**Background**

A maker of 1U rack routers needs a hot-swap fan module. Four stand side by side in the router's rear wall and draw warm air out of it. When one fails, a technician replaces it while the router runs.

The maker stamps sheet metal and moulds small plastic parts. It buys its motors and has no soldering line.

**Goals**

- Carry off 80 W per module at 15 K air rise, with air up to 70 °C. The router's own passages take 150 Pa at that flow.
- Swap within a minute, by hand, with no tools, loose parts or cables to handle.
- Show the main board's status lamp at the rear, readable from 2 m.
- Works cost of at most €14 at 20,000 modules a year.

**Constraints**

Seen from outside, positions run across from the right-hand divider, up from the bay's floor and in from the rear wall's outer face.

- Opening: 49.5 mm wide, 41.65 mm high; bays repeat every 62 mm.
- Chassis fixing: one M3 threaded hole, 54 across, 5 up.
- Power and signals: a bevelled card-edge tongue, 15.1 x 1.57 mm, 2 x 5 gold fingers at 2.54 mm pitch. Its centre is 23 across and 6.3 up, each within 0.25 mm; its edge is 49.5 in.
- Supply: 12 V, at most 1 A. Two of the fingers carry the supply, two the speed signals.
- Lamp: 3 mm, 39 across, 63 in, its top 9 up.
- Plugging or unplugging takes at most 30 N.
- The module survives a 100 N pull by hand, even if still fastened.
- It cannot be plugged in upside down.
- Nothing stands out more than 35 mm, fastened or released.
- A 6 mm ball cannot enter from outside.
- Mass at most 125 g.
- Moulded plastic enclosing live parts is rated UL 94 V-0.

## Design

**What the heat and the bay ask for**

At 70 °C air weighs about 1.03 kg/m³, so 80 W at 15 K needs 80 / (1.03 x 1005 x 15) = 5.2 l/s. The fan must deliver that against the router's 150 Pa and the module's own losses, which I estimate at 40 Pa.

The mechanical cases are 30 N at the connector and 100 N at the grip. The second is worst when the technician forgets to release the module.

**A 40 mm fan in 41.65 mm of height**

The largest common axial fan that fits is 40 mm square. A closed box of 1 mm sheet would need 40 + 2 = 42 mm, which is too high. A 38 mm fan would fit the box but gives up about a tenth of the face area. I therefore leave out the roof: 1 mm of floor, 0.2 mm of gap and 40 mm of fan make 41.2 mm.

The fan is 28 mm deep, with a motor sold for fans of 24 CFM (11.3 l/s) free and 500 Pa blocked. On a straight line between those points, 5.2 l/s leaves about 270 Pa, or 230 Pa in the thinner air, against 190 Pa needed. A real axial curve dips in the middle, so this needs a test.

**Two thin sheets instead of one thick one**

A tray carries the fan and the connector. A faceplate lies over its front wall and folds back into a side wall 31 mm long, which slides along the divider. Both are 1 mm steel, and they lie double where the handle and fan screws clamp.

The two sheets weigh about 43 g (5,500 mm² x 1 mm x 7.85 mg/mm³). At 1.5 mm they would add 22 g and take the module from 110 g to 132 g, over the limit.

Both come from progressive dies and are nickel-plated. The tray is DC01, which folds and draws collars easily. The faceplate is S355, because it takes a forgotten pull to the chassis screw. Two half-sheared pegs on the tray set the faceplate in place through a hole and a slot.

The faceplate extends 10.2 mm past the tray's front wall on one side. This overhang stops the module on the chassis. It carries the screw low and to one side, so a module turned over finds no thread.

The outlet has 37 hexagonal vents, 5 mm across flats with 1 mm webs. They measure 5.8 mm across corners, so a 6 mm ball stays out. Less what the tray's wall covers, they open about 740 mm², 46% of the fan's face.

**A grip beside the outlet, and one screw**

The chassis offers only a thread, so a snap latch has nothing to catch. A bought captive thumb screw fits; six turns of 0.5 mm pitch free its 3 mm of thread. Its 9 mm knob is too small to pull by, so there is a separate handle.

The handle is a 4.5 mm stainless rod with legs 27 mm apart. It stands beside the vents instead of across them. With 100 N at mid-span and no help from the corners, the bending stress is (100 x 27 / 4) / 8.95 mm³ = 75 MPa, well below 304's yield of about 200 MPa. Two M3 x 6 screws from inside pass both sheets and engage 4 mm of rod.

The knob reaches 6.75 mm past the handle so that fingertips can get at it.

**A socket that finds the card**

A rigidly fixed socket has only 0.12 mm of side play round the tongue, less than the card's 0.25 mm. So the socket floats 0.5 mm each way on two shoulder screws, with 0.3 mm of end play. The shoulders seat on tapped steel tabs and clamp no plastic. Drawn collars give the 1 mm tabs 2 mm of thread.

The mouth is 17.1 x 4.1 mm and catches the tongue up to 1.0 mm off sideways and 1.26 mm in height. When the faceplate stops on the chassis, the tongue is still 1 mm short of the slot's floor.

**Ten springs, four wires, no solder**

Each contact is 0.4 mm phosphor bronze with a spring at one end and a slotted fork at the other. The fork cuts through the wire's insulation when a cap is snapped on, so no soldering is needed. One contact shape serves both rows, turned over, which saves a second die.

The card lifts each spring by 0.55 mm. I estimate 2.3 N per contact, 16 N to plug in and 6 N to pull out.

**Frame and wheel round a bought motor**

I expect that a complete bought fan would cost more than a motor and two mouldings made in-house, and its frame would leave only 0.2 mm below for the cable. Our frame has a groove 1.6 mm deep for the 1.3 mm ribbon.

Six guide vanes and a cable bridge hold the motor. Seven spokes against five blades means that no two blades cross two spokes at once.

The impeller is moulded directly over the steel rotor, so nothing is pressed on past the bearings. Its tips clear the bore by 0.48 to 0.61 mm.

Frame, impeller, socket housing and cap are all glass-filled PBT, specified as V-0. Each is shaped to leave its mould: draft on the walls, and blades that do not overlap along the axis.

**Bringing the lamp to the rear**

A second lamp on the module would need more wires and a driver. A clear polycarbonate pipe needs neither. It runs through the fan's fourth corner hole, while screws hold the other three, then slopes down to the board's lamp. An eye on one shoulder screw holds its inner end.

**Putting it together**

1. Flare the thumb screw's ferrule into the faceplate, set the faceplate on the tray's pegs, and screw on the handle.
2. Mould the impeller over the rotor and balance it.
3. Lead the cable through the frame, press in the stator, flare its tube, slip in the wheel and snap on its retaining ring.
4. Press the contacts into the housing, lay in the cable and snap on the cap.
5. Lower fan and socket together into the tray. Drive the shorter shoulder screw, then the three fan screws.
6. Push in the light pipe and drive the longer shoulder screw through its eye.

**Check against the brief**

- Cooling: to be tested. The motor housing and vanes stand behind the vents, and the socket cap stands 5.1 mm behind the fan's inlet.
- Swap within a minute: to be tested. No tools, loose parts or cables: met. While the screw is tight, fingertips get only about a quarter turn before they meet the handle.
- Lamp readable from 2 m: to be tested.
- Cost: not costed; quotes must be set against the €14 before release. Moulding round a bought motor, one contact for both rows and solderless wiring serve it.
- Opening and pitch: met as drawn, at 49.3 mm wide behind the faceplate, 41.2 mm high and 59.5 mm overall. Whether the 0.2 mm left in width covers both sheets' tolerances is to be worked out.
- Card position: met as drawn, but not with tolerances. Sideways, 0.25 mm of card error, 0.2 mm of bay play and 0.5 mm of float make 0.95 mm, against the mouth's 1.0 mm. In height, 0.25, 0.45 and 0.5 mm make 1.2 mm, against 1.26 mm. Only about 0.05 mm is left for the pieces' own tolerances, so the mouth must be made larger.
- Supply: met in steady running, at 0.8 A; the starting current is to be tested.
- Plugging force: to be tested. The low pull-out force leaves the thumb screw to hold the module.
- 100 N pull: met for the handle rod; to be tested for the sheets and the thumb screw. With the screw tight, the upper leg's 50 N acts 30 mm from it. Those 1,500 N mm need 25 mm of the faceplate's width at 355 MPa; if a sum shows that less bears, it needs a stiffening bead.
- Upside down: met. Turned over, the module may slide in, but its socket lies 28.6 mm above the tongue and its screw finds no thread.
- Standing out: met, at 27 mm fastened and 30 mm released.
- 6 mm ball: met.
- Mass: met, at about 110 g.
- V-0: not shown yet for frame, socket housing and cap. The PBT grade must be listed V-0 at 0.8 mm, the web between the contact rows.

Two more points stay open. The handle sits 23 mm to one side of the socket, so pulling also swings the module's inner end away from the side wall's divider. The card's tongue must take that, up to 30 x 23 / 50 = 14 N sideways; the router's maker must say whether it can. The light pipe's tip leads the socket by 8.5 mm. I estimate that it bears 7 N sideways, so it will not survive a drop on its nose. It needs a guard on the tray or a transport cap; neither is in the model yet.

design.py (build123d, millimetres) builds the pieces and their assembly, and ends with product, the parts list, where each made piece names the folder of its shop programs. Its other words: bodies: what moves as one, the first standing still; joins: how the copies of a body hold; joints: a tree, each at 0 in the pose drawn; holds_by: the pair that keeps a setting, or hand, or load; flexible: thin and springy; stops: copies that meet at the end of a range; cables: drawn only; order: each copy with the way it comes from, and how far; show: about six seconds of the product at work; set: formed after fitting; hosted: borne by the machine named in part_of; part_of: the larger machine; yearly: how many are made in a year; spec: the ratings, loads, sizes and flows of such a product; tools: tool points with their payload.

FILE: design.py
"""Hot-swap fan module for a 1U router. The fan's axis runs along x; its outlet lies on the tray's front wall at x = 0."""
from math import cos, hypot, radians, sin, tan

from build123d import *


DRAFT = 0.6  # degrees
FIT = 0.25  # room that outlasts the scatter of two pieces
KNURL, KNURL_TEETH = 0.08, 20  # crests stand this far over their seat and roots as far under it

# Faceplate and tray: they slide into a 1U box, 41.65 high inside
T, BEND_R, PLATE_R, CORNER_R, RELIEF, HEIGHT = 1, 0.5, 0.8, 0.5, 1, 41.2
PLATE_X, PLATE_EDGE, SIDE_Y, SIDE_END = -2 * T, 36.5, -23, 29
PANEL_X, PANEL_L, PANEL_H, PANEL_DEPTH = 13.7, 25, 37, 0.2
FLOOR_HALF, WALL_EDGE, WALL_FOOT, WALL_R = 21.2, 26.3, 2.5, 4.5
WALL_TOP_EDGE, WALL_KNEE, WALL_KNEE_R = 23.8, 36, 9
TAB_IN, TAB_TOP, TONGUE_END, TONGUE_R = 14.5, 11, 46.5, 2.5
TONGUE_HALF = TAB_IN - RELIEF
COLLAR_H = 1  # the bare tabs are too thin for M3
OPENING_W, OPENING_H, OPENING_R = 37, 35, 16  # air opening in the tray
VENT_AF, VENT_PITCH, GRILLE_R = 5, 6, 18.5  # honeycomb grille, its outermost cells cut short
PEG_D, PEG_H, PEG_HOLE, PEG_SLOT, PEG_Y, PEG_Z = 2, 0.5, 2.1, 2.6, -18.2, 32.2  # two pegs set the faceplate on the tray

# Handle
HANDLE_D, HANDLE_Y, HANDLE_SPAN, HANDLE_OUT, HANDLE_R = 4.5, 23.2, 27, 17, 4.5
HANDLE_TAP, HANDLE_DRILL = 5, 7.5

# Screws
M3, M3_PITCH, M3_CLEAR, SCREW_L, HEAD_D, HEAD_H = 3, 0.5, 3.4, 6, 5.5, 1.6
FAN_SCREW_D, FAN_SCREW_L, FAN_SCREW_HEAD, FAN_SCREW_CLEAR = 4, 10, 6, 4.6
SHOULDER_HEAD_D, SHOULDER_HEAD_H, SHOULDER_THREAD = 6, 1.4, 3  # both tips pass right through their collars
SHOULDER_D, SHOULDER_L, FLOAT, END_PLAY = 4, 5, 0.5, 0.3  # the socket floats on two shoulders

# Captive thumb screw: it stands below the handle's loop, and its knob reaches past the grip
LOCK_Y, LOCK_Z, LOCK_HOLE, LOCK_SINK, LOCK_TRAVEL, LOCK_FLOAT = 31, 5, 5.5, 6.5, 3, 0.4
FERRULE_D, FERRULE_H, KNOB_D, KNOB_H, KNOB_LIFT = 6.5, 20, 9, 10, 16

# Fan frame: fan 40, holes on a 32 square
FAN, FAN_L, FAN_R, FAN_PITCH, FAN_HOLE = 40, 28, 4, 32, 3.6
FAN_Z = HEIGHT - FAN / 2
BORE_R, BARREL_R, FLANGE, FLARE, RIB_W, POST_D, EDGE_R = 18.6, 19.8, 4.1, 2, 6.8, 7, 0.3
BASE_R, BASE_T, BASE_H, BASE_WALL, BOSS_R, BOSS_H, BOSS_SINK, WEB_H = 10.3, 1.5, 11.2, 1.1, 5.8, 9.5, 1, 8  # motor housing
SPOKES, VANE_T, VANE_R, VANE_LEAD, VANE_SHIFT, VANE_RAMP = 7, 1.1, 12, 55, 2.5, 4  # six guide vanes and a bridge
BRIDGE_ANGLE, BRIDGE_W = 240, 5.6  # the spoke that carries the cable
GROOVE_Y, GROOVE_W, GROOVE_DEPTH, WINDOW_H = -10.1, 5.8, 1.6, 2.2

# Impeller
HUB_R, HUB_START, HUB_END, NOSE_R, HUB_HOLE, HOLE_FLOOR = 10.2, 12, 27.5, 1.5, 7.6, 24.5
LIP_R, PUTTY_POCKETS, PUTTY_W, PUTTY_R, GATE_DRILL = 7.4, 10, 2.5, 9.1, 3
BLADES, TIP_R, TIP_CORNER, EDGE_RAKE, BLADE_SWEEP = 5, 18.25, 2, 15, 22
BLADE_TWIST = [(11.5, 0), (16, 11), (20, 23), (24, 39), (28, 59)]  # place along the axis, and the blade's turn there
BLADE_RADII, BLADE_ARCS = (9.5, 19), (8, 5.5)  # root and tip; the thickness there, in degrees
RAMP_TURN, RAMP_LEAN, PAD_END = 57, 0.36, 25.1  # the parting between two blades

# Motor
TUBE_D, TUBE_MOUTH, KNURL_START, COLLAR_D, BOARD_Z, BOARD_D, BOARD_T = 8, 6.6, 3, 10, 10, 17.6, 1
BEARING_Z, STATOR_D, STATOR_END, AIR_GAP, SHAFT_D = 2.6, 13.6, 20, 0.3, 3
CUP_D, CUP_START, CUP_END, WELL_D, WELL_FLOOR, BUSH_H = 17.6, 13.5, 26, 10.4, 21, 2
RING_D, RING_BORE, RING_T, RING_PLAY, SHAFT_TIP = 4.6, 2.35, 0.5, 0.05, 0.8

# Socket: card edge, 2 x 5 at 2.54, for a tongue of 15.1 x 1.57. Its sizes run from the middle of the ears' rear face.
SOCKET_X, SOCKET_H, SOCKET_L, NOSE_HALF = 38, 9.6, 17, 11.1
SOCKET_Z = T + FLOAT + SOCKET_H / 2
EAR_L, EAR_HALF, EAR_PITCH = SHOULDER_L - END_PLAY, 21.5, 36
NOTCH_L, NOTCH_HALF, NOTCH_SLOPE = 3.5, 8, 0.8
WAYS, PITCH, SLOT_W, SLOT_H, MOUTH_W, MOUTH_H, CORING_Z, CORING_H = 5, 2.54, 15.35, 1.8, 17.1, 4.1, 3.5, 1
CHANNEL_Y, CHANNEL_H, PASSAGE_Y = 10.3, 7, 12.7
ARROW, ARROW_DEPTH = [(3.8, -6.1), (8.5, -7.5), (7.4, -6.1), (8.5, -4.7)], 0.3
SLOT_DEPTH, FUNNEL, CORING_DEPTH, CATCH, CATCH_X, WALL = 7.5, 1.7, 4, 0.4, 10.5, 1.2
CELL_W, CELL_IN, CELL_OUT, CELL_SEAT, CELL_END = 1.7, 0.4, 2.3, 7.5, 15.7
BED_X, BED_H, POCKET_X, POCKET_Y, POCKET_L, POCKET_W = 2.8, 6.2, 6.6, 8.3, 3.8, 2.4

# Socket cap and ribbon cable
CAP_REAR, CAP_FRONT, CAP_HALF, ARM_H, ARM_END, ARM_TIP, TIP_Y = -4.9, -1.4, 11.9, 6.6, 12, 13.6, 11.4
COMB_W, COMB_H, COMB_RIB, SCALLOP_X, SCALLOP_D = 13.6, 3.8, 0.8, 0.2, 2.8
CORES, CORE_D, CORE_PITCH, CORE_X, LOOP_Z = 4, 1.3, PITCH / 2, 1.5, 14
PAD_X, SQUEEZE, HOOK_PLAY = 1.2, 0.25, 0.1  # the cap clamps the ribbon's jacket

# Contact
STRIP, STRIP_R, SHANK_W, TIP_W, BARB_X, BARB_BITE = 0.4, 1.2, 1.6, 1.2, 3.4, 0.15
FORK_TIP, FORK_W, FORK_SLOT, FORK_ROOT = -0.6, 1.6, 0.35, 2.1
KNEE_X, SPRING_LEGS = 4.5, [(2.3, 45), (8.1, -13.5), (1.4, 33)]  # length and slope of rise, beam and lead-in

# Light pipe. Its sizes run from the window in the faceplate.
PIPE_D, PIPE_BEND, PIPE_KNEE, PIPE_TIP, PIPE_SLOPE, PIPE_DROP = 3, 6, 45.3, 64, 50, 27.5
POST_T, BRACE_W, BRACE_DROP, BRACE_H, EYE_D = 2, 2.4, 25.5, 2.8, 7.2
POST_X = SOCKET_X + EAR_L + END_PLAY - PLATE_X
PIPE_WINDOW, EYE_HOLE, GUSSET_HALF, GUSSET_L = 3.6, 4.15, 2.4, 8

LOW = (Align.CENTER, Align.CENTER, Align.MIN)
CORNER = (Align.MIN, Align.MIN)
SLOPE = tan(radians(DRAFT))

# Places across the module, as (y, z)
fan_holes = [(y * FAN_PITCH / 2, FAN_Z + z * FAN_PITCH / 2) for z in (-1, 1) for y in (-1, 1)]
*screw_holes, pipe_hole = fan_holes  # three screws hold the fan; its fourth hole takes the light pipe
handle_holes = [(HANDLE_Y, HEIGHT / 2 + s * HANDLE_SPAN / 2) for s in (-1, 1)]
ear_holes = [(s * EAR_PITCH / 2, SOCKET_Z) for s in (-1, 1)]
lock_hole = (LOCK_Y, LOCK_Z)
pegs = [(HANDLE_Y, HEIGHT / 2), (PEG_Y, PEG_Z)]
wall_corners = [(WALL_EDGE, WALL_FOOT, WALL_R), (WALL_EDGE, WALL_KNEE, WALL_KNEE_R), (WALL_TOP_EDGE, HEIGHT, CORNER_R), (-FLOOR_HALF, HEIGHT, CORNER_R)]  # with their radii
honeycomb = {(i, j): (VENT_PITCH * j * sin(radians(60)), VENT_PITCH * (i + j / 2)) for i in range(-3, 4) for j in range(-3, 4)}
vents = {cell: (y, FAN_Z + z) for cell, (y, z) in honeycomb.items() if hypot(y, z) < GRILLE_R}
ways = [(k - (WAYS - 1) / 2) * PITCH for k in range(WAYS)]
ribbon_y, ribbon_w = ways[0] + CORE_PITCH, CORES * CORE_PITCH

# Vanes round the fan's axis, and the eye on the light pipe
vane_angles = [BRIDGE_ANGLE + 360 * k / SPOKES for k in range(1, SPOKES)]
eye_y, eye_z = SOCKET_Z - pipe_hole[1], pipe_hole[0] - EAR_PITCH / 2


def polar(r, angle):
    return r * cos(radians(angle)), r * sin(radians(angle))


def outward(x, y, z):
    return Location((x, y, z), (0, -90, 0))


def inward(x, y, z):
    return Location((x, y, z), (0, 90, 0))


def make_faceplate():
    with BuildPart() as plate:
        with BuildSketch():
            with BuildLine():
                x, y = PLATE_X + T / 2, SIDE_Y + T / 2
                FilletPolyline((x, PLATE_EDGE), (x, y), (SIDE_END, y), radius=PLATE_R + T / 2)
            trace(line_width=T)
        extrude(amount=HEIGHT)
        fillet(plate.edges().filter_by(Axis.X).group_by(Axis.Y)[-1] + plate.edges().filter_by(Axis.Y).group_by(Axis.X)[-1], CORNER_R)
        # Sunk panel for the rating label
        for y, mode in ((SIDE_Y + T, Mode.ADD), (SIDE_Y, Mode.SUBTRACT)):
            with BuildSketch(Plane.XZ.offset(-y)), Locations((PANEL_X, HEIGHT / 2)):
                RectangleRounded(PANEL_L + 2 * PANEL_DEPTH, PANEL_H + 2 * PANEL_DEPTH, CORNER_R)
            extrude(amount=-PANEL_DEPTH, taper=45, mode=mode)
        with BuildSketch(Plane.YZ.offset(PLATE_X)):
            with Locations(*vents.values()):
                RegularPolygon(VENT_AF / 2, 6, major_radius=False)
            with Locations((0, FAN_Z)):
                RegularPolygon(GRILLE_R, 6, major_radius=False, mode=Mode.INTERSECT)
            with Locations(pipe_hole):
                Circle(PIPE_WINDOW / 2)
            with Locations(*handle_holes):
                Circle(M3_CLEAR / 2)
            with Locations(pegs[0]):
                Circle(PEG_HOLE / 2)
            with Locations(pegs[1]):
                SlotOverall(PEG_SLOT, PEG_HOLE)
        extrude(amount=T, mode=Mode.SUBTRACT)
        with Locations(*[outward(PLATE_X, *hole) for hole in screw_holes]):
            CounterSinkHole(FAN_SCREW_CLEAR / 2, FAN_SCREW_HEAD / 2, T, 90)
        with Locations(inward(PLATE_X + T, *lock_hole)):
            CounterSinkHole(LOCK_HOLE / 2, LOCK_SINK / 2, T, 90)
    return plate.part


def make_tray():
    relief_x = SOCKET_X - T - BEND_R - RELIEF
    with BuildPart() as tray:
        with BuildSketch(Plane.XZ):
            with BuildLine():
                front, rear = -T / 2, SOCKET_X - T / 2
                FilletPolyline((front, WALL_FOOT), (front, T / 2), (rear, T / 2), (rear, TAB_TOP), radius=BEND_R + T / 2)
            trace(line_width=T)
        extrude(amount=FLOOR_HALF, both=True)
        # Two tapped tabs, and between them a tongue that guards the socket
        with BuildSketch(), Locations((relief_x, -TAB_IN)):
            Rectangle(TONGUE_END - relief_x, 2 * TAB_IN, align=CORNER)
        extrude(amount=TAB_TOP, mode=Mode.SUBTRACT)
        fillet(tray.edges().filter_by(Axis.X).group_by(Axis.Z)[-1], CORNER_R)
        with BuildSketch() as tongue:
            with Locations((relief_x, -TONGUE_HALF)):
                Rectangle(TONGUE_END - relief_x, 2 * TONGUE_HALF, align=CORNER)
            fillet(tongue.vertices().group_by(Axis.X)[-1], TONGUE_R)
        extrude(amount=T)
        with BuildSketch(Plane.YZ.offset(SOCKET_X - T)), Locations(*ear_holes):
            Circle((M3 + T) / 2)
        extrude(amount=-COLLAR_H)
        with Locations(*[inward(SOCKET_X, *hole) for hole in ear_holes]):
            Hole(M3 / 2, T + COLLAR_H)
        # Front wall: a fan 40 seat
        with BuildSketch(Plane.YZ) as wall:
            Polygon(*[(y, z) for y, z, _ in wall_corners], (-FLOOR_HALF, WALL_FOOT), align=None)
            for y, z, radius in wall_corners:
                fillet(wall.vertices().sort_by_distance((y, z))[0], radius)
            with Locations((0, FAN_Z)):
                RectangleRounded(OPENING_W, OPENING_H, OPENING_R, mode=Mode.SUBTRACT)
            with Locations(*fan_holes):
                Circle(FAN_SCREW_CLEAR / 2, mode=Mode.SUBTRACT)
            with Locations(*handle_holes):
                Circle(M3_CLEAR / 2, mode=Mode.SUBTRACT)
        extrude(amount=-T)
        for x, mode in ((-T, Mode.ADD), (0, Mode.SUBTRACT)):
            with Locations(*[outward(x, *peg) for peg in pegs]):
                Cylinder(PEG_D / 2, PEG_H, align=LOW, mode=mode)
    return tray.part


def make_handle():
    half = HANDLE_SPAN / 2
    with BuildPart() as handle:
        with BuildLine(Plane.XZ) as path:
            FilletPolyline((0, half), (-HANDLE_OUT, half), (-HANDLE_OUT, -half), (0, -half), radius=HANDLE_R)
        with BuildSketch(Plane.YZ), Locations((0, half)):
            Circle(HANDLE_D / 2)
        sweep(path=path.line)
        with Locations(inward(0, 0, half), inward(0, 0, -half)):
            Hole(M3 / 2, HANDLE_TAP)
            Hole((M3 - M3_PITCH) / 2, HANDLE_DRILL)
    return handle.part


def between_walls(section):
    """A section, drawn out along a radius from within the motor housing's wall to within the barrel's."""
    with BuildPart() as spoke:
        with BuildSketch(Plane.YZ):
            add(section)
        extrude(amount=FAN / 2)
        Cylinder(BORE_R + 0.5, FAN_L, align=LOW, mode=Mode.INTERSECT)
        Cylinder(BASE_R - 0.5, FAN_L, align=LOW, mode=Mode.SUBTRACT)
    return spoke.part


def vane_shadow():
    """The wedge under a vane: from its middle line to a steep ramp below its nose."""
    with BuildSketch() as wedge:
        with BuildLine():
            camber = CenterArc((VANE_SHIFT - VANE_R, 0), VANE_R, 0, VANE_LEAD)
            top = camber @ 1 - (VANE_T / 2 + 0.05, 0)
            Polyline(camber @ 1, top, (top.X - top.Y * tan(radians(VANE_RAMP)), 0), camber @ 0)
        make_face()
    return between_walls(wedge.sketch)


def guide_vane():
    """It meets the swirl at VANE_LEAD degrees and turns it to the axis. Under it, pads draft both walls the other way."""
    with BuildSketch() as section:
        with BuildLine():
            camber = CenterArc((VANE_SHIFT - VANE_R, 0), VANE_R, 0, VANE_LEAD)
        trace(line_width=VANE_T)
        with Locations(camber @ 1):
            Circle(VANE_T / 2)
    blade, shadow, lean = between_walls(section.sketch), vane_shadow(), BASE_H * SLOPE
    with BuildPart() as vane:
        add(shadow)
        with BuildSketch(Plane.XZ):
            Polygon((BASE_R + 0.02, 0), (BORE_R - 0.02, 0), (BORE_R - lean - 0.02, BASE_H), (BASE_R + lean + 0.02, BASE_H), align=None)
        revolve(axis=Axis.Z, mode=Mode.SUBTRACT)
        add(blade)
    return vane.part


def make_fan_frame():
    vane, inside, lean, tube = guide_vane(), BASE_R - BASE_WALL, BASE_H * SLOPE, TUBE_D / 2
    with BuildPart() as frame:
        # Barrel, flared into both flanges
        with BuildSketch(Plane.XZ):
            half = [(0, 0), (FAN, 0), (FAN, FLANGE), (BARREL_R + FLARE, FLANGE), (BARREL_R, FLANGE + FLARE)]
            Polygon(*half, *[(r, FAN_L - z) for r, z in reversed(half)], align=None)
        revolve(axis=Axis.Z)
        # Ribs on the flats, screw posts at the corners
        with BuildSketch():
            for turn in (0, 90):
                Rectangle(FAN, RIB_W, rotation=turn)
                SlotCenterToCenter(hypot(FAN_PITCH, FAN_PITCH), POST_D, rotation=turn + 45)
        extrude(amount=FAN_L)
        with BuildSketch():
            RectangleRounded(FAN, FAN, FAN_R)
        extrude(amount=FAN_L, mode=Mode.INTERSECT)
        Cone(BORE_R, BORE_R + FAN_L * SLOPE, FAN_L, align=LOW, mode=Mode.SUBTRACT)
        for end, depth in ((0, FAN_L / 2), (FAN_L, -FAN_L / 2)):
            with BuildSketch(Plane.XY.offset(end)), GridLocations(FAN_PITCH, FAN_PITCH, 2, 2):
                Circle(FAN_HOLE / 2)
            extrude(amount=depth, taper=DRAFT, mode=Mode.SUBTRACT)
        front, *_, rear = frame.faces().sort_by(Axis.Z)
        fillet(rear.edges() + front.outer_wire().edges(), EDGE_R)
        # Motor housing, in line with the hub, and the boss for the bearing tube
        with BuildSketch(Plane.XZ):
            Polygon((tube + BOSS_SINK, 0), (BASE_R, 0), (BASE_R - lean, BASE_H), (inside, BASE_H), (inside - lean, BASE_T), (BOSS_R + lean, BASE_T),
                    (BOSS_R, BOSS_H), (tube + EDGE_R, BOSS_H), (tube, BOSS_H - CORNER_R), (tube, BOSS_SINK), align=None)
        revolve(axis=Axis.Z)
        # Guide vanes carry it, and behind each a web stiffens the boss
        with Locations(*[Rot(0, 0, angle) for angle in vane_angles]):
            add(vane)
        with BuildSketch(), PolarLocations((BOSS_R + inside) / 2, SPOKES - 1, vane_angles[0], 360 - 360 / SPOKES):
            Rectangle(inside - BOSS_R + 0.8, VANE_T + 0.1)
        extrude(amount=WEB_H, taper=DRAFT)
        # The cable's bridge, and its slot in the housing
        with BuildSketch(), PolarLocations((inside + BORE_R) / 2, 1, BRIDGE_ANGLE):
            Rectangle(BORE_R - inside + 1, BRIDGE_W)
        extrude(amount=BASE_T)
        with BuildSketch(Plane.XY.offset(BASE_H)), PolarLocations(inside, 1, BRIDGE_ANGLE):
            Rectangle(3 * BASE_WALL, BRIDGE_W)
        extrude(amount=BASE_T - BASE_H, taper=DRAFT, mode=Mode.SUBTRACT)
        # The cable leaves by a window and runs back in a groove
        with Locations((GROOVE_Y, -FAN / 2, BASE_T)):
            Box(GROOVE_W, FAN / 2, WINDOW_H, align=LOW, mode=Mode.SUBTRACT)
            Box(GROOVE_W, 2 * GROOVE_DEPTH, FAN_L, align=LOW, mode=Mode.SUBTRACT)
    return frame.part


def blade_room():
    """The room that the blades sweep: their leading edges rake forward to a round tip."""
    with BuildPart() as room:
        with BuildSketch(Plane.XZ) as swept:
            Polygon((0, HUB_START), (TIP_R, HUB_START), (TIP_R, HUB_END), (0, HUB_END - TIP_R * tan(radians(EDGE_RAKE))), align=None)
            fillet(swept.vertices().sort_by(Axis.Y)[-1], TIP_CORNER)
        revolve(axis=Axis.Z)
    return room.part


def blade_shadow(lead, ramp):
    """The wedge under a blade: from lead degrees within the blade to a steep ramp whose top lies at ramp degrees."""
    (root, tip), top = BLADE_RADII, BLADE_TWIST[-1][0]
    with BuildPart() as wedge:
        for z, turn in BLADE_TWIST:
            start, end = turn - lead, ramp + RAMP_LEAN * (top - z)
            with BuildSketch(Plane.XY.offset(z)):
                Polygon(polar(root, start), polar(tip, start + BLADE_SWEEP), polar(1.5 * tip, (start + end) / 2 + BLADE_SWEEP),
                        polar(tip, end + BLADE_SWEEP), polar(root, end), align=None)
        loft()
    return wedge.part


def make_impeller():
    (root, tip), (root_arc, tip_arc) = BLADE_RADII, BLADE_ARCS
    hole, lean, rotor = HUB_HOLE / 2, (HUB_END - HUB_START) * SLOPE, make_motor_rotor()
    # Under each blade a pad drafts the hub the other way
    with BuildPart() as pad:
        add(blade_shadow(2, RAMP_TURN + 0.5))
        with BuildSketch(Plane.XZ):
            Polygon((PUTTY_R, HUB_START), (HUB_R + 0.02, HUB_START), (HUB_R + lean, PAD_END), (PUTTY_R, PAD_END), align=None)
        revolve(axis=Axis.Z, mode=Mode.INTERSECT)
    with BuildPart() as blade:
        for z, turn in BLADE_TWIST:
            with BuildSketch(Plane.XY.offset(z)):
                ahead = turn + BLADE_SWEEP
                Polygon(polar(root, turn - root_arc), polar(tip, ahead - tip_arc), polar(tip, ahead), polar(root, turn), align=None)
        loft()
        add(blade_room(), mode=Mode.INTERSECT)
        rims = blade.faces().sort_by(SortBy.AREA)[-2:].edges()
        fillet([e for e in rims if e.center().Z > HUB_START + 1 and hypot(e.center().X, e.center().Y) > HUB_R], EDGE_R)
        add(pad.part)
    with BuildPart() as impeller:
        with BuildSketch(Plane.XZ) as hub:
            dimple = GATE_DRILL / 2
            Polygon((0, CUP_START), (LIP_R, CUP_START), (LIP_R, HUB_START), (HUB_R, HUB_START), (HUB_R - lean, HUB_END), (hole, HUB_END),
                    (hole - lean / 2, HOLE_FLOOR), (dimple, HOLE_FLOOR), (0, HOLE_FLOOR - dimple * tan(radians(31))), align=None)
            fillet(hub.vertices().group_by(Axis.Y)[-1].sort_by(Axis.X)[-1], NOSE_R)
        revolve(axis=Axis.Z)
        with PolarLocations(0, BLADES):
            add(blade.part)
        # It is moulded over the rotor, and a lip closes under the cup's rim
        add(rotor, mode=Mode.SUBTRACT)
        Cylinder(LIP_R, WELL_FLOOR, align=LOW, mode=Mode.SUBTRACT)
        # Balanced in two planes, with putty in these pockets and in the nose's hollow
        with BuildSketch(Plane.XY.offset(HUB_START)), PolarLocations(PUTTY_R - PUTTY_W / 2, PUTTY_POCKETS):
            RectangleRounded(PUTTY_W, PUTTY_W, CORNER_R)
        extrude(amount=CUP_START - HUB_START, mode=Mode.SUBTRACT)
    return impeller.part


def knurled(seat, length):
    with BuildPart() as pin:
        with BuildSketch():
            Polygon(*[polar(seat / 2 + KNURL * (-1) ** k, 180 * k / KNURL_TEETH) for k in range(2 * KNURL_TEETH)], align=None)
        extrude(amount=length)
    return pin.part

def make_motor_stator():
    """Bearing tube, driver board and wound stack of the bought motor. A pilot leads the tube's knurl in, its collar seats on the boss, and its mouth is flared."""
    knurl, tube, mouth = knurled(TUBE_D, BOSS_H - KNURL_START), TUBE_D / 2, TUBE_MOUTH / 2
    with BuildPart() as stator:
        with BuildSketch(Plane.XZ):
            Polygon((0, BEARING_Z), (mouth, BEARING_Z), (mouth, BOSS_SINK), (tube + 0.1, 0.2), (tube + BOSS_SINK - 0.5, 0.5), (tube, BOSS_SINK),
                    (tube, KNURL_START), (0, KNURL_START), align=None)
            Polygon((0, BOSS_H), (COLLAR_D / 2, BOSS_H), (COLLAR_D / 2, CUP_START), (STATOR_D / 2, CUP_START), (STATOR_D / 2, STATOR_END), (0, STATOR_END), align=None)
        revolve(axis=Axis.Z)
        with Locations((0, 0, KNURL_START)):
            add(knurl)
        with Locations((0, 0, BOARD_Z)):
            Cylinder(BOARD_D / 2, BOARD_T, align=LOW)
        Hole(SHAFT_D / 2 + 0.02)
    return stator.part


def make_motor_rotor():
    """Dished cup with its magnet ring, knurled bush and shaft of the bought motor. The shaft's tip leads the ring into its groove."""
    bush, cup, well, magnet, shaft, groove = knurled(HUB_HOLE, BUSH_H), CUP_D / 2, WELL_D / 2, STATOR_D / 2 + AIR_GAP, SHAFT_D / 2, (RING_BORE - RING_PLAY) / 2
    roof, seat = STATOR_END + AIR_GAP, BEARING_Z - RING_PLAY - RING_T
    with BuildPart() as rotor:
        with BuildSketch(Plane.XZ) as section:
            Polygon((0, SHAFT_TIP), (groove - 0.1, SHAFT_TIP), (shaft, seat - 0.3), (shaft, seat), (groove, seat), (groove, BEARING_Z), (shaft, BEARING_Z),
                    (shaft, roof), (magnet, roof), (magnet, CUP_START), (cup, CUP_START), (cup, CUP_END), (well, CUP_END), (well, WELL_FLOOR), (0, WELL_FLOOR), align=None)
            fillet(section.vertices().group_by(Axis.Y)[-1], CORNER_R)
        revolve(axis=Axis.Z)
        with Locations((0, 0, WELL_FLOOR)):
            add(bush)
    return rotor.part


def make_retaining_ring():
    with BuildPart() as ring:
        Cylinder(RING_D / 2, RING_T, align=LOW)
        Hole(RING_BORE / 2)
        Box(RING_D, 0.2, RING_T, align=(Align.MIN, Align.CENTER, Align.MIN), mode=Mode.SUBTRACT)
    return ring.part


def make_socket_housing():
    top, mouth = SOCKET_H / 2, Plane.YZ.offset(SOCKET_L)
    with BuildPart() as housing:
        # Ears and nose
        with BuildSketch(Plane.YZ):
            end = EAR_HALF - top * SLOPE
            Polygon((EAR_HALF, 0), (end, top), (-end, top), (-EAR_HALF, 0), (-end, -top), (end, -top), align=None)
            with GridLocations(EAR_PITCH, 0, 2, 1):
                Circle(SHOULDER_D / 2 + FLOAT, mode=Mode.SUBTRACT)
        extrude(amount=EAR_L)
        with BuildSketch():
            end = NOSE_HALF - (SOCKET_L - EAR_L) * SLOPE
            Polygon((EAR_L, -NOSE_HALF), (SOCKET_L, -end), (SOCKET_L, end), (EAR_L, NOSE_HALF), align=None)
        extrude(amount=top, both=True)
        # Notch for the cable
        with BuildSketch():
            end = NOTCH_HALF - NOTCH_SLOPE
            Polygon((0, -NOTCH_HALF), (NOTCH_L, -end), (NOTCH_L, end), (0, NOTCH_HALF), align=None)
        extrude(amount=top, both=True, mode=Mode.SUBTRACT)
        # A bed that backs the forks, and two bars that the cap clamps the ribbon on
        with BuildSketch(Plane.YZ.offset(NOTCH_L)):
            Rectangle(2 * NOTCH_HALF, BED_H)
        extrude(amount=BED_X - NOTCH_L)
        with BuildSketch(Plane.YZ.offset(BED_X)), Locations((ribbon_y, 0)):
            Rectangle(ribbon_w, BED_H)
            Rectangle(ribbon_w, 2 * CELL_OUT, mode=Mode.SUBTRACT)
        extrude(amount=CORE_X + CORE_D / 2 - SQUEEZE - BED_X)
        # A passage, a catch and a channel for each arm of the cap
        with BuildSketch():
            ledge, end = CHANNEL_Y + CATCH, CHANNEL_Y - (SOCKET_L - CATCH_X) * SLOPE
            Polygon((0, ledge), (CATCH_X, ledge), (CATCH_X, CHANNEL_Y), (SOCKET_L, end), (SOCKET_L, PASSAGE_Y), (0, PASSAGE_Y), align=None)
            mirror(about=Plane.XZ)
        extrude(amount=CHANNEL_H / 2, both=True, mode=Mode.SUBTRACT)
        # Mouth: funnel, card slot and two rows of coring
        with BuildSketch(mouth):
            Rectangle(MOUTH_W, MOUTH_H)
        with BuildSketch(mouth.offset(-FUNNEL)):
            Rectangle(SLOT_W, SLOT_H)
        loft(mode=Mode.SUBTRACT)
        with BuildSketch(mouth):
            Rectangle(SLOT_W, SLOT_H)
        extrude(amount=-SLOT_DEPTH, mode=Mode.SUBTRACT)
        with BuildSketch(mouth), GridLocations(PITCH, 2 * CORING_Z, WAYS, 2):
            Rectangle(CELL_W, CORING_H)
        extrude(amount=-CORING_DEPTH, taper=DRAFT, mode=Mode.SUBTRACT)
        # A cell for each contact: a straight seat, then drafted
        for start, end, taper in ((BED_X, CELL_SEAT, 0), (CELL_SEAT, CELL_END, DRAFT)):
            with BuildSketch(Plane.YZ.offset(start)), GridLocations(PITCH, CELL_IN + CELL_OUT, WAYS, 2):
                Rectangle(CELL_W, CELL_OUT - CELL_IN)
            extrude(amount=end - start, taper=taper, mode=Mode.SUBTRACT)
        # Cored from below
        with BuildSketch(Plane.XY.offset(-top)), Locations((POCKET_X, POCKET_Y), (POCKET_X, -POCKET_Y)):
            RectangleRounded(POCKET_L, POCKET_W, CORNER_R)
        extrude(amount=SOCKET_H - WALL, taper=DRAFT, mode=Mode.SUBTRACT)
        # Arrow at way 1
        with BuildSketch(Plane.XY.offset(top)):
            Polygon(*ARROW, align=None)
        extrude(amount=-ARROW_DEPTH, mode=Mode.SUBTRACT)
    return housing.part


def make_socket_cap():
    ledge, hook = CHANNEL_Y + CATCH + FIT / 2, CATCH_X + HOOK_PLAY
    middle, depth = (CAP_REAR + CAP_FRONT) / 2, CAP_FRONT - CAP_REAR
    with BuildPart() as cap:
        with BuildSketch(), Locations((middle, 0)):
            Rectangle(depth, 2 * CAP_HALF)
        extrude(amount=SOCKET_H / 2, both=True, taper=DRAFT)
        # Scalloped step and two latch arms
        with BuildSketch():
            Polygon((CAP_REAR, 0), (0, 0), (0, ledge), (hook, ledge), (hook, CHANNEL_Y), (ARM_END, CHANNEL_Y), (ARM_TIP, ledge),
                    (ARM_TIP, TIP_Y), (ARM_END, TIP_Y), (ARM_END, CAP_HALF), (CAP_REAR, CAP_HALF), align=None)
            mirror(about=Plane.XZ)
        extrude(amount=ARM_H / 2, both=True, taper=DRAFT)
        with Locations((SCALLOP_X, 0, 0)), GridLocations(0, PITCH, 1, WAYS + 1):
            Cylinder(SCALLOP_D / 2, SOCKET_H, mode=Mode.SUBTRACT)
        # Ribbed comb that covers the spare forks
        with BuildSketch(Plane.YZ.offset(CAP_FRONT)):
            Rectangle(COMB_W, COMB_H)
            with GridLocations(CORE_PITCH, COMB_H, 2 * WAYS + 1, 2):
                Circle(COMB_RIB / 2)
        extrude(amount=BED_X - FIT - CAP_FRONT)
        # A grooved pad presses the ribbon home and clamps it, with a slot for the tines
        with BuildSketch(), Locations((CAP_FRONT, ribbon_y - ribbon_w / 2)):
            Rectangle(PAD_X - CAP_FRONT, ribbon_w, align=CORNER)
        extrude(amount=BED_H / 2, both=True)
        with BuildSketch():
            with Locations((PAD_X, -NOTCH_HALF)):
                Rectangle(BED_X, NOTCH_HALF + ribbon_y + (ribbon_w + CORE_PITCH) / 2, align=CORNER)
            with Locations((CORE_X, ribbon_y)), GridLocations(0, CORE_PITCH, 1, CORES):
                Circle(CORE_D / 2)
        extrude(amount=SOCKET_H / 2, both=True, mode=Mode.SUBTRACT)
        with BuildSketch(Plane.YZ.offset(FORK_TIP - FIT)):
            Rectangle(COMB_W, 2 * (CELL_IN + STRIP + FIT))
        extrude(amount=SOCKET_L, mode=Mode.SUBTRACT)
        # Cored from below
        with BuildSketch(Plane.XY.offset(-SOCKET_H / 2)), Locations((middle, 0)):
            RectangleRounded(depth - 2, 2 * (CAP_HALF - WALL), CORNER_R)
        extrude(amount=SOCKET_H - WALL, taper=DRAFT, mode=Mode.SUBTRACT)
    return cap.part


def contact_outline(end):
    """Fork, barbed shank and tapered beam in plan. The fork stands half a core to one side, so that the two rows interleave, and its back seats on the bed."""
    fork, shank, barb = -CORE_PITCH / 2, SHANK_W / 2, CELL_W / 2 + BARB_BITE

    def edge(s, neck):
        slot, outside = fork + s * FORK_SLOT / 2, fork + s * FORK_W / 2
        tine = [(FORK_ROOT, slot), (FORK_TIP + 0.8, slot), (FORK_TIP, (slot + outside) / 2), (FORK_TIP, outside), (neck, outside)]
        tooth = [(BED_X, s * shank), (BARB_X - 0.2, s * shank), (BARB_X - 0.2, s * barb), (BARB_X, s * barb), (BARB_X + 0.5, s * shank)]
        return [*tine, *tooth, (end, s * TIP_W / 2)]

    return edge(-1, BED_X) + edge(1, FORK_ROOT)[::-1]


def make_contact():
    """Its shank lies on the web between the rows and its hump on the cell's roof. Its crest stands well inside the card's way, so that the card lifts it and presses the hump home."""
    line = [Vector(FORK_TIP, STRIP / 2), Vector(KNEE_X, STRIP / 2)]
    for leg in SPRING_LEGS:
        line.append(line[-1] + polar(*leg))
    with BuildPart() as contact:
        with BuildSketch(Plane.XZ):
            with BuildLine():
                FilletPolyline(*line, radius=STRIP_R + STRIP / 2)
            trace(line_width=STRIP)
        extrude(amount=PITCH, both=True)
        with BuildSketch():
            Polygon(*contact_outline(CELL_END), align=None)
        extrude(amount=SOCKET_H, both=True, mode=Mode.INTERSECT)
    return contact.part


def make_light_pipe():
    fall, brace = (PIPE_TIP - PIPE_KNEE) * tan(radians(PIPE_SLOPE)), -BRACE_DROP - BRACE_H / 2
    with BuildPart() as pipe:
        with BuildLine() as path:
            FilletPolyline((0, 0), (PIPE_KNEE, 0), (PIPE_TIP, -fall), (PIPE_TIP, -PIPE_DROP), radius=PIPE_BEND)
        with BuildSketch(Plane.YZ):
            Circle(PIPE_D / 2)
        sweep(path=path.line)
        # Upright and level brace
        with BuildSketch(), Locations((POST_X, brace)):
            Rectangle(POST_T, -brace - PIPE_D / 4, align=CORNER)
            Rectangle(PIPE_TIP - POST_X, BRACE_H, align=CORNER)
        extrude(amount=BRACE_W / 2, both=True)
        # The brace flares at its root, and the upright into an eye, which sits unclamped on the longer shoulder screw
        with BuildSketch(Plane.XZ.offset(-brace)):
            Polygon((POST_X, -GUSSET_HALF), (POST_X + POST_T, -GUSSET_HALF), (POST_X + GUSSET_L, -BRACE_W / 2),
                    (POST_X + GUSSET_L, BRACE_W / 2), (POST_X + POST_T, GUSSET_HALF), (POST_X, GUSSET_HALF), align=None)
        extrude(amount=-BRACE_H)
        with BuildSketch(Plane.YZ.offset(POST_X)) as eye:
            foot, side, top = eye_y - EYE_D / 2, eye_z - EYE_D / 2, brace + BRACE_H
            Polygon((foot, side), (eye_y + 2, side), (top, -GUSSET_HALF), (top + POST_T, -BRACE_W / 2),
                    (top + POST_T, BRACE_W / 2), (top, GUSSET_HALF), (foot, GUSSET_HALF), align=None)
            fillet(eye.vertices().group_by(Axis.Y)[0], EYE_D / 2)
            fillet(eye.vertices().group_by(Axis.X)[0].sort_by(Axis.Y)[-1], GUSSET_HALF)
            with Locations((eye_y, eye_z)):
                Circle(EYE_HOLE / 2, mode=Mode.SUBTRACT)
        extrude(amount=POST_T)
    return pipe.part


def cross_recess(z):
    with BuildPart() as recess:
        with BuildSketch(Plane.XY.offset(z)):
            for turn in (0, 90):
                Rectangle(3, 0.8, rotation=turn)
        extrude(amount=-1.2, taper=10)
    return recess.part


def make_screw():
    with BuildPart() as screw:
        Cylinder(HEAD_D / 2, HEAD_H, align=LOW)
        fillet(screw.edges().sort_by(Axis.Z)[-1], EDGE_R)
        with Locations((0, 0, -SCREW_L)):
            Cylinder(M3 / 2, SCREW_L, align=LOW)
        add(cross_recess(HEAD_H), mode=Mode.SUBTRACT)
    return screw.part


def make_shoulder_screw(length=SHOULDER_L):
    with BuildPart() as screw:
        Cylinder(SHOULDER_HEAD_D / 2, SHOULDER_HEAD_H, align=LOW)
        fillet(screw.edges().sort_by(Axis.Z)[-1], EDGE_R)
        for d, reach in ((SHOULDER_D, length), (M3, length + SHOULDER_THREAD)):
            with Locations((0, 0, -reach)):
                Cylinder(d / 2, reach, align=LOW)
        add(cross_recess(SHOULDER_HEAD_H), mode=Mode.SUBTRACT)
    return screw.part


def make_long_shoulder_screw():
    return make_shoulder_screw(SHOULDER_L + POST_T)


def make_fan_screw():
    r, head = FAN_SCREW_D / 2, FAN_SCREW_HEAD / 2
    with BuildPart() as screw:
        with BuildSketch(Plane.XZ):
            Polygon((0, 0), (0, -FAN_SCREW_L), (r - 0.5, -FAN_SCREW_L), (r, 1 - FAN_SCREW_L), (r, r - head), (head, 0), align=None)
        revolve(axis=Axis.Z)
        add(cross_recess(0), mode=Mode.SUBTRACT)
    return screw.part


def make_thumb_screw_ferrule():
    bore, shank, flare = M3 / 2 + LOCK_FLOAT, LOCK_HOLE / 2, LOCK_SINK / 2
    with BuildPart() as ferrule:
        with BuildSketch(Plane.XZ):
            Polygon((bore, 0), (flare - 0.7, -T), (flare, -T), (shank, flare - shank - T), (shank, 0),
                    (FERRULE_D / 2, 0), (FERRULE_D / 2, FERRULE_H), (bore, FERRULE_H), align=None)
        revolve(axis=Axis.Z)
    return ferrule.part


def make_thumb_screw():
    with BuildPart() as screw:
        with Locations((0, 0, KNOB_LIFT)):
            Cylinder(KNOB_D / 2, KNOB_H, align=LOW)
            chamfer(screw.edges().sort_by(Axis.Z)[-1], CORNER_R)
            Cylinder(FERRULE_D / 2 + LOCK_FLOAT, FERRULE_H - KNOB_LIFT, align=LOW, mode=Mode.SUBTRACT)
            with PolarLocations(KNOB_D / 2 + 0.2, 16):
                Cylinder(0.5, KNOB_H, align=LOW, mode=Mode.SUBTRACT)
        with Locations((0, 0, -T - LOCK_TRAVEL)):
            Cylinder(M3 / 2, LOCK_TRAVEL + T + FERRULE_H, align=LOW)
        add(cross_recess(KNOB_LIFT + KNOB_H), mode=Mode.SUBTRACT)
    return screw.part


def core(k):
    """One core of the ribbon (plus, minus, tachometer, PWM): from the motor's board, under the fan, over the cap and through its fork."""
    y = (k - (CORES - 1) / 2) * CORE_PITCH
    low, high = GROOVE_Y + y, ribbon_y + y
    window, groove, drop = BASE_T + WINDOW_H / 2, FAN_Z - FAN / 2 + GROOVE_DEPTH / 2, SOCKET_X + CORE_X
    along, down, climb, radial = (1, 0, 0), (0, 0, -1), (0.1, 0.6, 1), (0, *polar(1, BRIDGE_ANGLE))
    pad, slot = (Vector(r, y).rotate(Axis.Z, BRIDGE_ANGLE) for r in (BOSS_R + CORE_D, BASE_R))
    route = [((BOARD_Z, pad.X, FAN_Z + pad.Y), (-1, 0, 0)), ((window + 3, pad.X, FAN_Z + pad.Y), (-1, 0, 0)), ((window, slot.X, FAN_Z + slot.Y), radial),
             ((window, low, groove + 5), down), ((window, low, groove + 1.6), down), ((window + 1.6, low, groove), along),
             ((FAN_L + 0.5, low, groove), along), ((FAN_L + 3, low, groove + 1.6), climb), ((FAN_L + 3.8, high - 0.6, LOOP_Z - 2), climb),
             ((FAN_L + 5.8, high, LOOP_Z), along), ((drop - 2.3, high, LOOP_Z), along), ((drop, high, LOOP_Z - 2.3), down), ((drop, high, SOCKET_Z - BED_H / 2), down)]
    return {"d": CORE_D, "finish": "light grey plastic", "through": [["socket" if point[0] == drop else "module", point, way] for point, way in route]}


if __name__ == "__main__":
    fan = Location(Plane.YZ.shift_origin((0, 0, FAN_Z)))
    socket = Location((SOCKET_X, 0, SOCKET_Z))
    contact, screw, fan_screw = make_contact(), make_screw(), make_fan_screw()
    assembly = Compound(children=[
        Location() * make_tray(),  # Tray-1
        Location() * make_faceplate(),  # Faceplate-1
        Location((PLATE_X, HANDLE_Y, HEIGHT / 2)) * make_handle(),  # Handle-1
        *[inward(0, *hole) * screw for hole in handle_holes],  # Screw
        outward(PLATE_X, *lock_hole) * make_thumb_screw_ferrule(),  # Thumb screw ferrule-1
        outward(PLATE_X, *lock_hole) * make_thumb_screw(),  # Thumb screw-1
        fan * make_fan_frame(),  # Fan frame-1
        fan * make_motor_stator(),  # Motor stator-1
        fan * make_motor_rotor(),  # Motor rotor-1
        fan * make_impeller(),  # Impeller-1
        fan * Pos(0, 0, BEARING_Z - RING_PLAY - RING_T) * make_retaining_ring(),  # Retaining ring-1
        *[outward(PLATE_X, *hole) * fan_screw for hole in screw_holes],  # Fan screw
        socket * make_socket_housing(),  # Socket housing-1
        *[socket * Pos(0, y, 0) * Rot(row, 0, 0) * Pos(0, 0, CELL_IN) * contact for y in ways for row in (0, 180)],  # Contact
        socket * make_socket_cap(),  # Socket cap-1
        Location((PLATE_X, *pipe_hole), (90, 0, 0)) * make_light_pipe(),  # Light pipe-1
        inward(SOCKET_X + SHOULDER_L, *ear_holes[0]) * make_shoulder_screw(),  # Shoulder screw-1
        inward(SOCKET_X + SHOULDER_L + POST_T, *ear_holes[1]) * make_long_shoulder_screw(),  # Long shoulder screw-1
    ])

# The flow and pressure in the motor's name are those of the whole fan, with this impeller and frame
MOTOR = ("brushless fan motor 12 V 9.6 W 18000 rpm, less its rotor: stator with PWM and tacho driver, on a knurled brass tube "
         "with two ball bearings and their preload spring, for fan 40 x 28 24 CFM 500 Pa")
ROTOR = "outer rotor for that stator: steel cup, magnet ring, knurled bush, hardened and ground shaft 3"
LOCK = "captive panel screw M3, spring-loaded and floating, with long flare-in ferrule"
PBT = {"material": "PBT-GF30 V0", "finish": "#3c3c40 plastic"}
PLATED = {"material": "steel", "finish": "nickel"}
REAR, FRONT, ABOVE = [1, 0, 0], [-1, 0, 0], [0, 0, 1]
UNDONE = -360 * LOCK_TRAVEL / M3_PITCH
contacts = [f"Contact-{k + 1}" for k in range(2 * WAYS)]


def thread(d, pitch, start, end):
    return [{"male": True, "d": d, "pitch": pitch, "from": [0, 0, -start], "to": [0, 0, -end]}]


def shoulder_screw(length):
    return {"bought": f"low head shoulder screw {SHOULDER_D} x {length}, M3, cross recess, nylon patch", **PLATED, "grams": 1,
            "threads": thread(M3, M3_PITCH, length, length + SHOULDER_THREAD)}


product = {
    "name": "Hot-swap router fan module",
    "yearly": 20000,
    "part_of": "rack router",
    "pieces": {
        "Tray": {"folder": "tray", "material": "steel DC01", "finish": "nickel"},
        "Faceplate": {"folder": "faceplate", "material": "structural steel S355", "finish": "nickel"},
        "Handle": {"folder": "handle", "material": "stainless steel 304", "finish": "polished stainless steel"},
        "Fan frame": {"folder": "fan_frame", **PBT},
        "Impeller": {"folder": "impeller", **PBT},
        "Socket housing": {"folder": "socket_housing", **PBT},
        "Socket cap": {"folder": "socket_cap", **PBT},
        "Contact": {"folder": "contact", "material": "phosphor bronze", "finish": "gold", "flexible": True},  # the gold lies on a layer of nickel
        "Light pipe": {"folder": "light_pipe", "material": "PC", "finish": "clear"},
        "Motor stator": {"bought": MOTOR, "material": "steel", "finish": "copper", "grams": 13, "set": True},
        "Motor rotor": {"bought": ROTOR, "material": "steel", "finish": "blackened steel", "grams": 9},
        "Retaining ring": {"bought": "slit retaining washer 2.35 x 4.6 x 0.5", "material": "PA6", "finish": "white plastic", "grams": 0.01, "flexible": True},
        "Screw": {"bought": "low head screw M3x6, cross recess, nylon patch", **PLATED, "grams": 0.6, "threads": thread(M3, M3_PITCH, 0, SCREW_L)},
        "Shoulder screw": shoulder_screw(SHOULDER_L),
        "Long shoulder screw": shoulder_screw(SHOULDER_L + POST_T),
        "Fan screw": {"bought": "countersunk thread-forming fan screw 4 x 10", **PLATED, "grams": 0.9, "threads": thread(FAN_SCREW_D, -1.4, T, FAN_SCREW_L)},
        "Thumb screw ferrule": {"bought": LOCK, **PLATED, "grams": 3, "set": True},
        "Thumb screw": {"bought": LOCK, **PLATED, "grams": 4.5, "threads": thread(M3, M3_PITCH, T, T + LOCK_TRAVEL)},
    },
    "bodies": {"module": ["Tray-1"], "rotor": ["Motor rotor-1", "Impeller-1", "Retaining ring-1"], "thumb screw": ["Thumb screw-1"],
               "socket": ["Socket housing-1", "Socket cap-1", *contacts]},
    "joins": [
        ["Motor stator-1", "Fan frame-1", "press"],
        ["Motor stator-1", "Fan frame-1", "stake"],
        ["Impeller-1", "Motor rotor-1", "overmould"],
        ["Retaining ring-1", "Motor rotor-1", "snap"],
        ["Thumb screw ferrule-1", "Faceplate-1", "stake"],
        ["Socket cap-1", "Socket housing-1", "snap"],
        *[[name, "Socket housing-1", "press"] for name in contacts],
    ],
    "joints": [
        {"name": "spin", "type": "hinge", "on": "module", "moves": "rotor", "at": [CUP_START, 0, FAN_Z], "axis": REAR},
        # The thread is the chassis's; once out of it, the screw turns freely and its spring holds it back
        {"name": "lock", "type": "screw", "on": "module", "moves": "thumb screw", "at": [PLATE_X, *lock_hole], "axis": REAR,
         "pitch": M3_PITCH, "range": [UNDONE, 0], "hosted": True},
        # The socket is loose on its shoulders by FLOAT each way, and stands as the card centres it
        {"name": "float", "type": "slide", "on": "module", "moves": "socket", "at": [SOCKET_X + EAR_L / 2, 0, SOCKET_Z], "axis": ABOVE,
         "range": [-FLOAT, FLOAT], "holds_by": "load"},
    ],
    "stops": [{"joint": "float", "at": s * FLOAT, "between": ["Socket housing-1", "Shoulder screw-1"]} for s in (-1, 1)],
    # One 24 AWG ribbon comes on the motor, and six contacts are spare; the card's staggered fingers make the return first
    "cables": [core(k) for k in range(CORES)],

    "order": [
        {"put": ["Tray-1"]},
        {"group": "front", "steps": [
            {"put": ["Faceplate-1"]},
            {"put": ["Thumb screw ferrule-1", "Thumb screw-1"], "from": FRONT, "travel": 10}]},
        {"put": ["@front"], "from": FRONT, "travel": 35},
        {"put": ["Handle-1"], "from": FRONT, "travel": 10},
        {"put": ["Screw-1", "Screw-2"], "from": REAR, "travel": 12},
        # The rotor is balanced with its impeller, to G6.3 (0.04 g mm)
        {"group": "wheel", "steps": [
            {"put": ["Motor rotor-1"]},
            {"put": ["Impeller-1"], "from": REAR, "travel": 20}]},
        # The bare stator is pressed in and flared by its tube's ends; the rotor slips in after, so that no force passes the bearings
        {"group": "fan", "steps": [
            {"put": ["Fan frame-1"]},
            {"put": ["Motor stator-1"], "from": REAR, "travel": 30},
            {"put": ["@wheel"], "from": REAR, "travel": 30},
            {"put": ["Retaining ring-1"], "from": FRONT, "travel": 5}]},
        # The ribbon goes through the frame's window with the stator, and is laid on the forks before the cap
        {"group": "socket", "steps": [
            {"put": ["Socket housing-1"]},
            {"put": contacts, "from": FRONT, "travel": 18},
            {"put": ["Socket cap-1"], "from": FRONT, "travel": 16}]},
        {"put": ["@fan", "@socket"], "path": [[1, 0, 0], [0, 0, 45]]},
        {"put": ["Shoulder screw-1"], "from": REAR, "travel": 15},  # 0.5 N m: each shoulder seats on its tab, and no plastic is clamped
        {"put": ["Fan screw-1", "Fan screw-2", "Fan screw-3"], "from": FRONT, "travel": 12},
        {"put": ["Light pipe-1"], "from": REAR, "travel": 50},
        {"put": ["Long shoulder screw-1"], "from": REAR, "travel": 15},
    ],
    "show": [
        {"move": {"lock": UNDONE}, "seconds": 1},
        {"move": {"lock": 0}, "seconds": 1},
        {"move": {"spin": 2160}, "seconds": 4, "steady": True},
    ],
    "spec": {
        "volts": 12, "watts": 9.6, "grams": 110, "rpm": 18000, "celsius": [-10, 70],  # the fuse is the router's; the driver cuts off a stall
        "mates": [["Fan frame-1", "fan 40"], ["Tray-1", "fan 40 seat"], ["Thumb screw-1", "M3"], ["Socket housing-1", "card edge 2 x 5, pitch 2.54"]],
        "floats": {"Socket housing-1": FLOAT},
        "swap": {"pull": FRONT, "grip": "Handle-1", "release": "lock", "tools": False, "undo": ["Thumb screw-1"]},
        "air": {"in": REAR, "watts": 80, "rise": 15},
        "amps": {"Contact-1": 0.8, "Contact-2": 0.8},
        "loads": [{"on": "Handle-1", "newtons": 100, "way": FRONT}, {"on": "Socket housing-1", "newtons": 30, "way": FRONT}],
    },
}
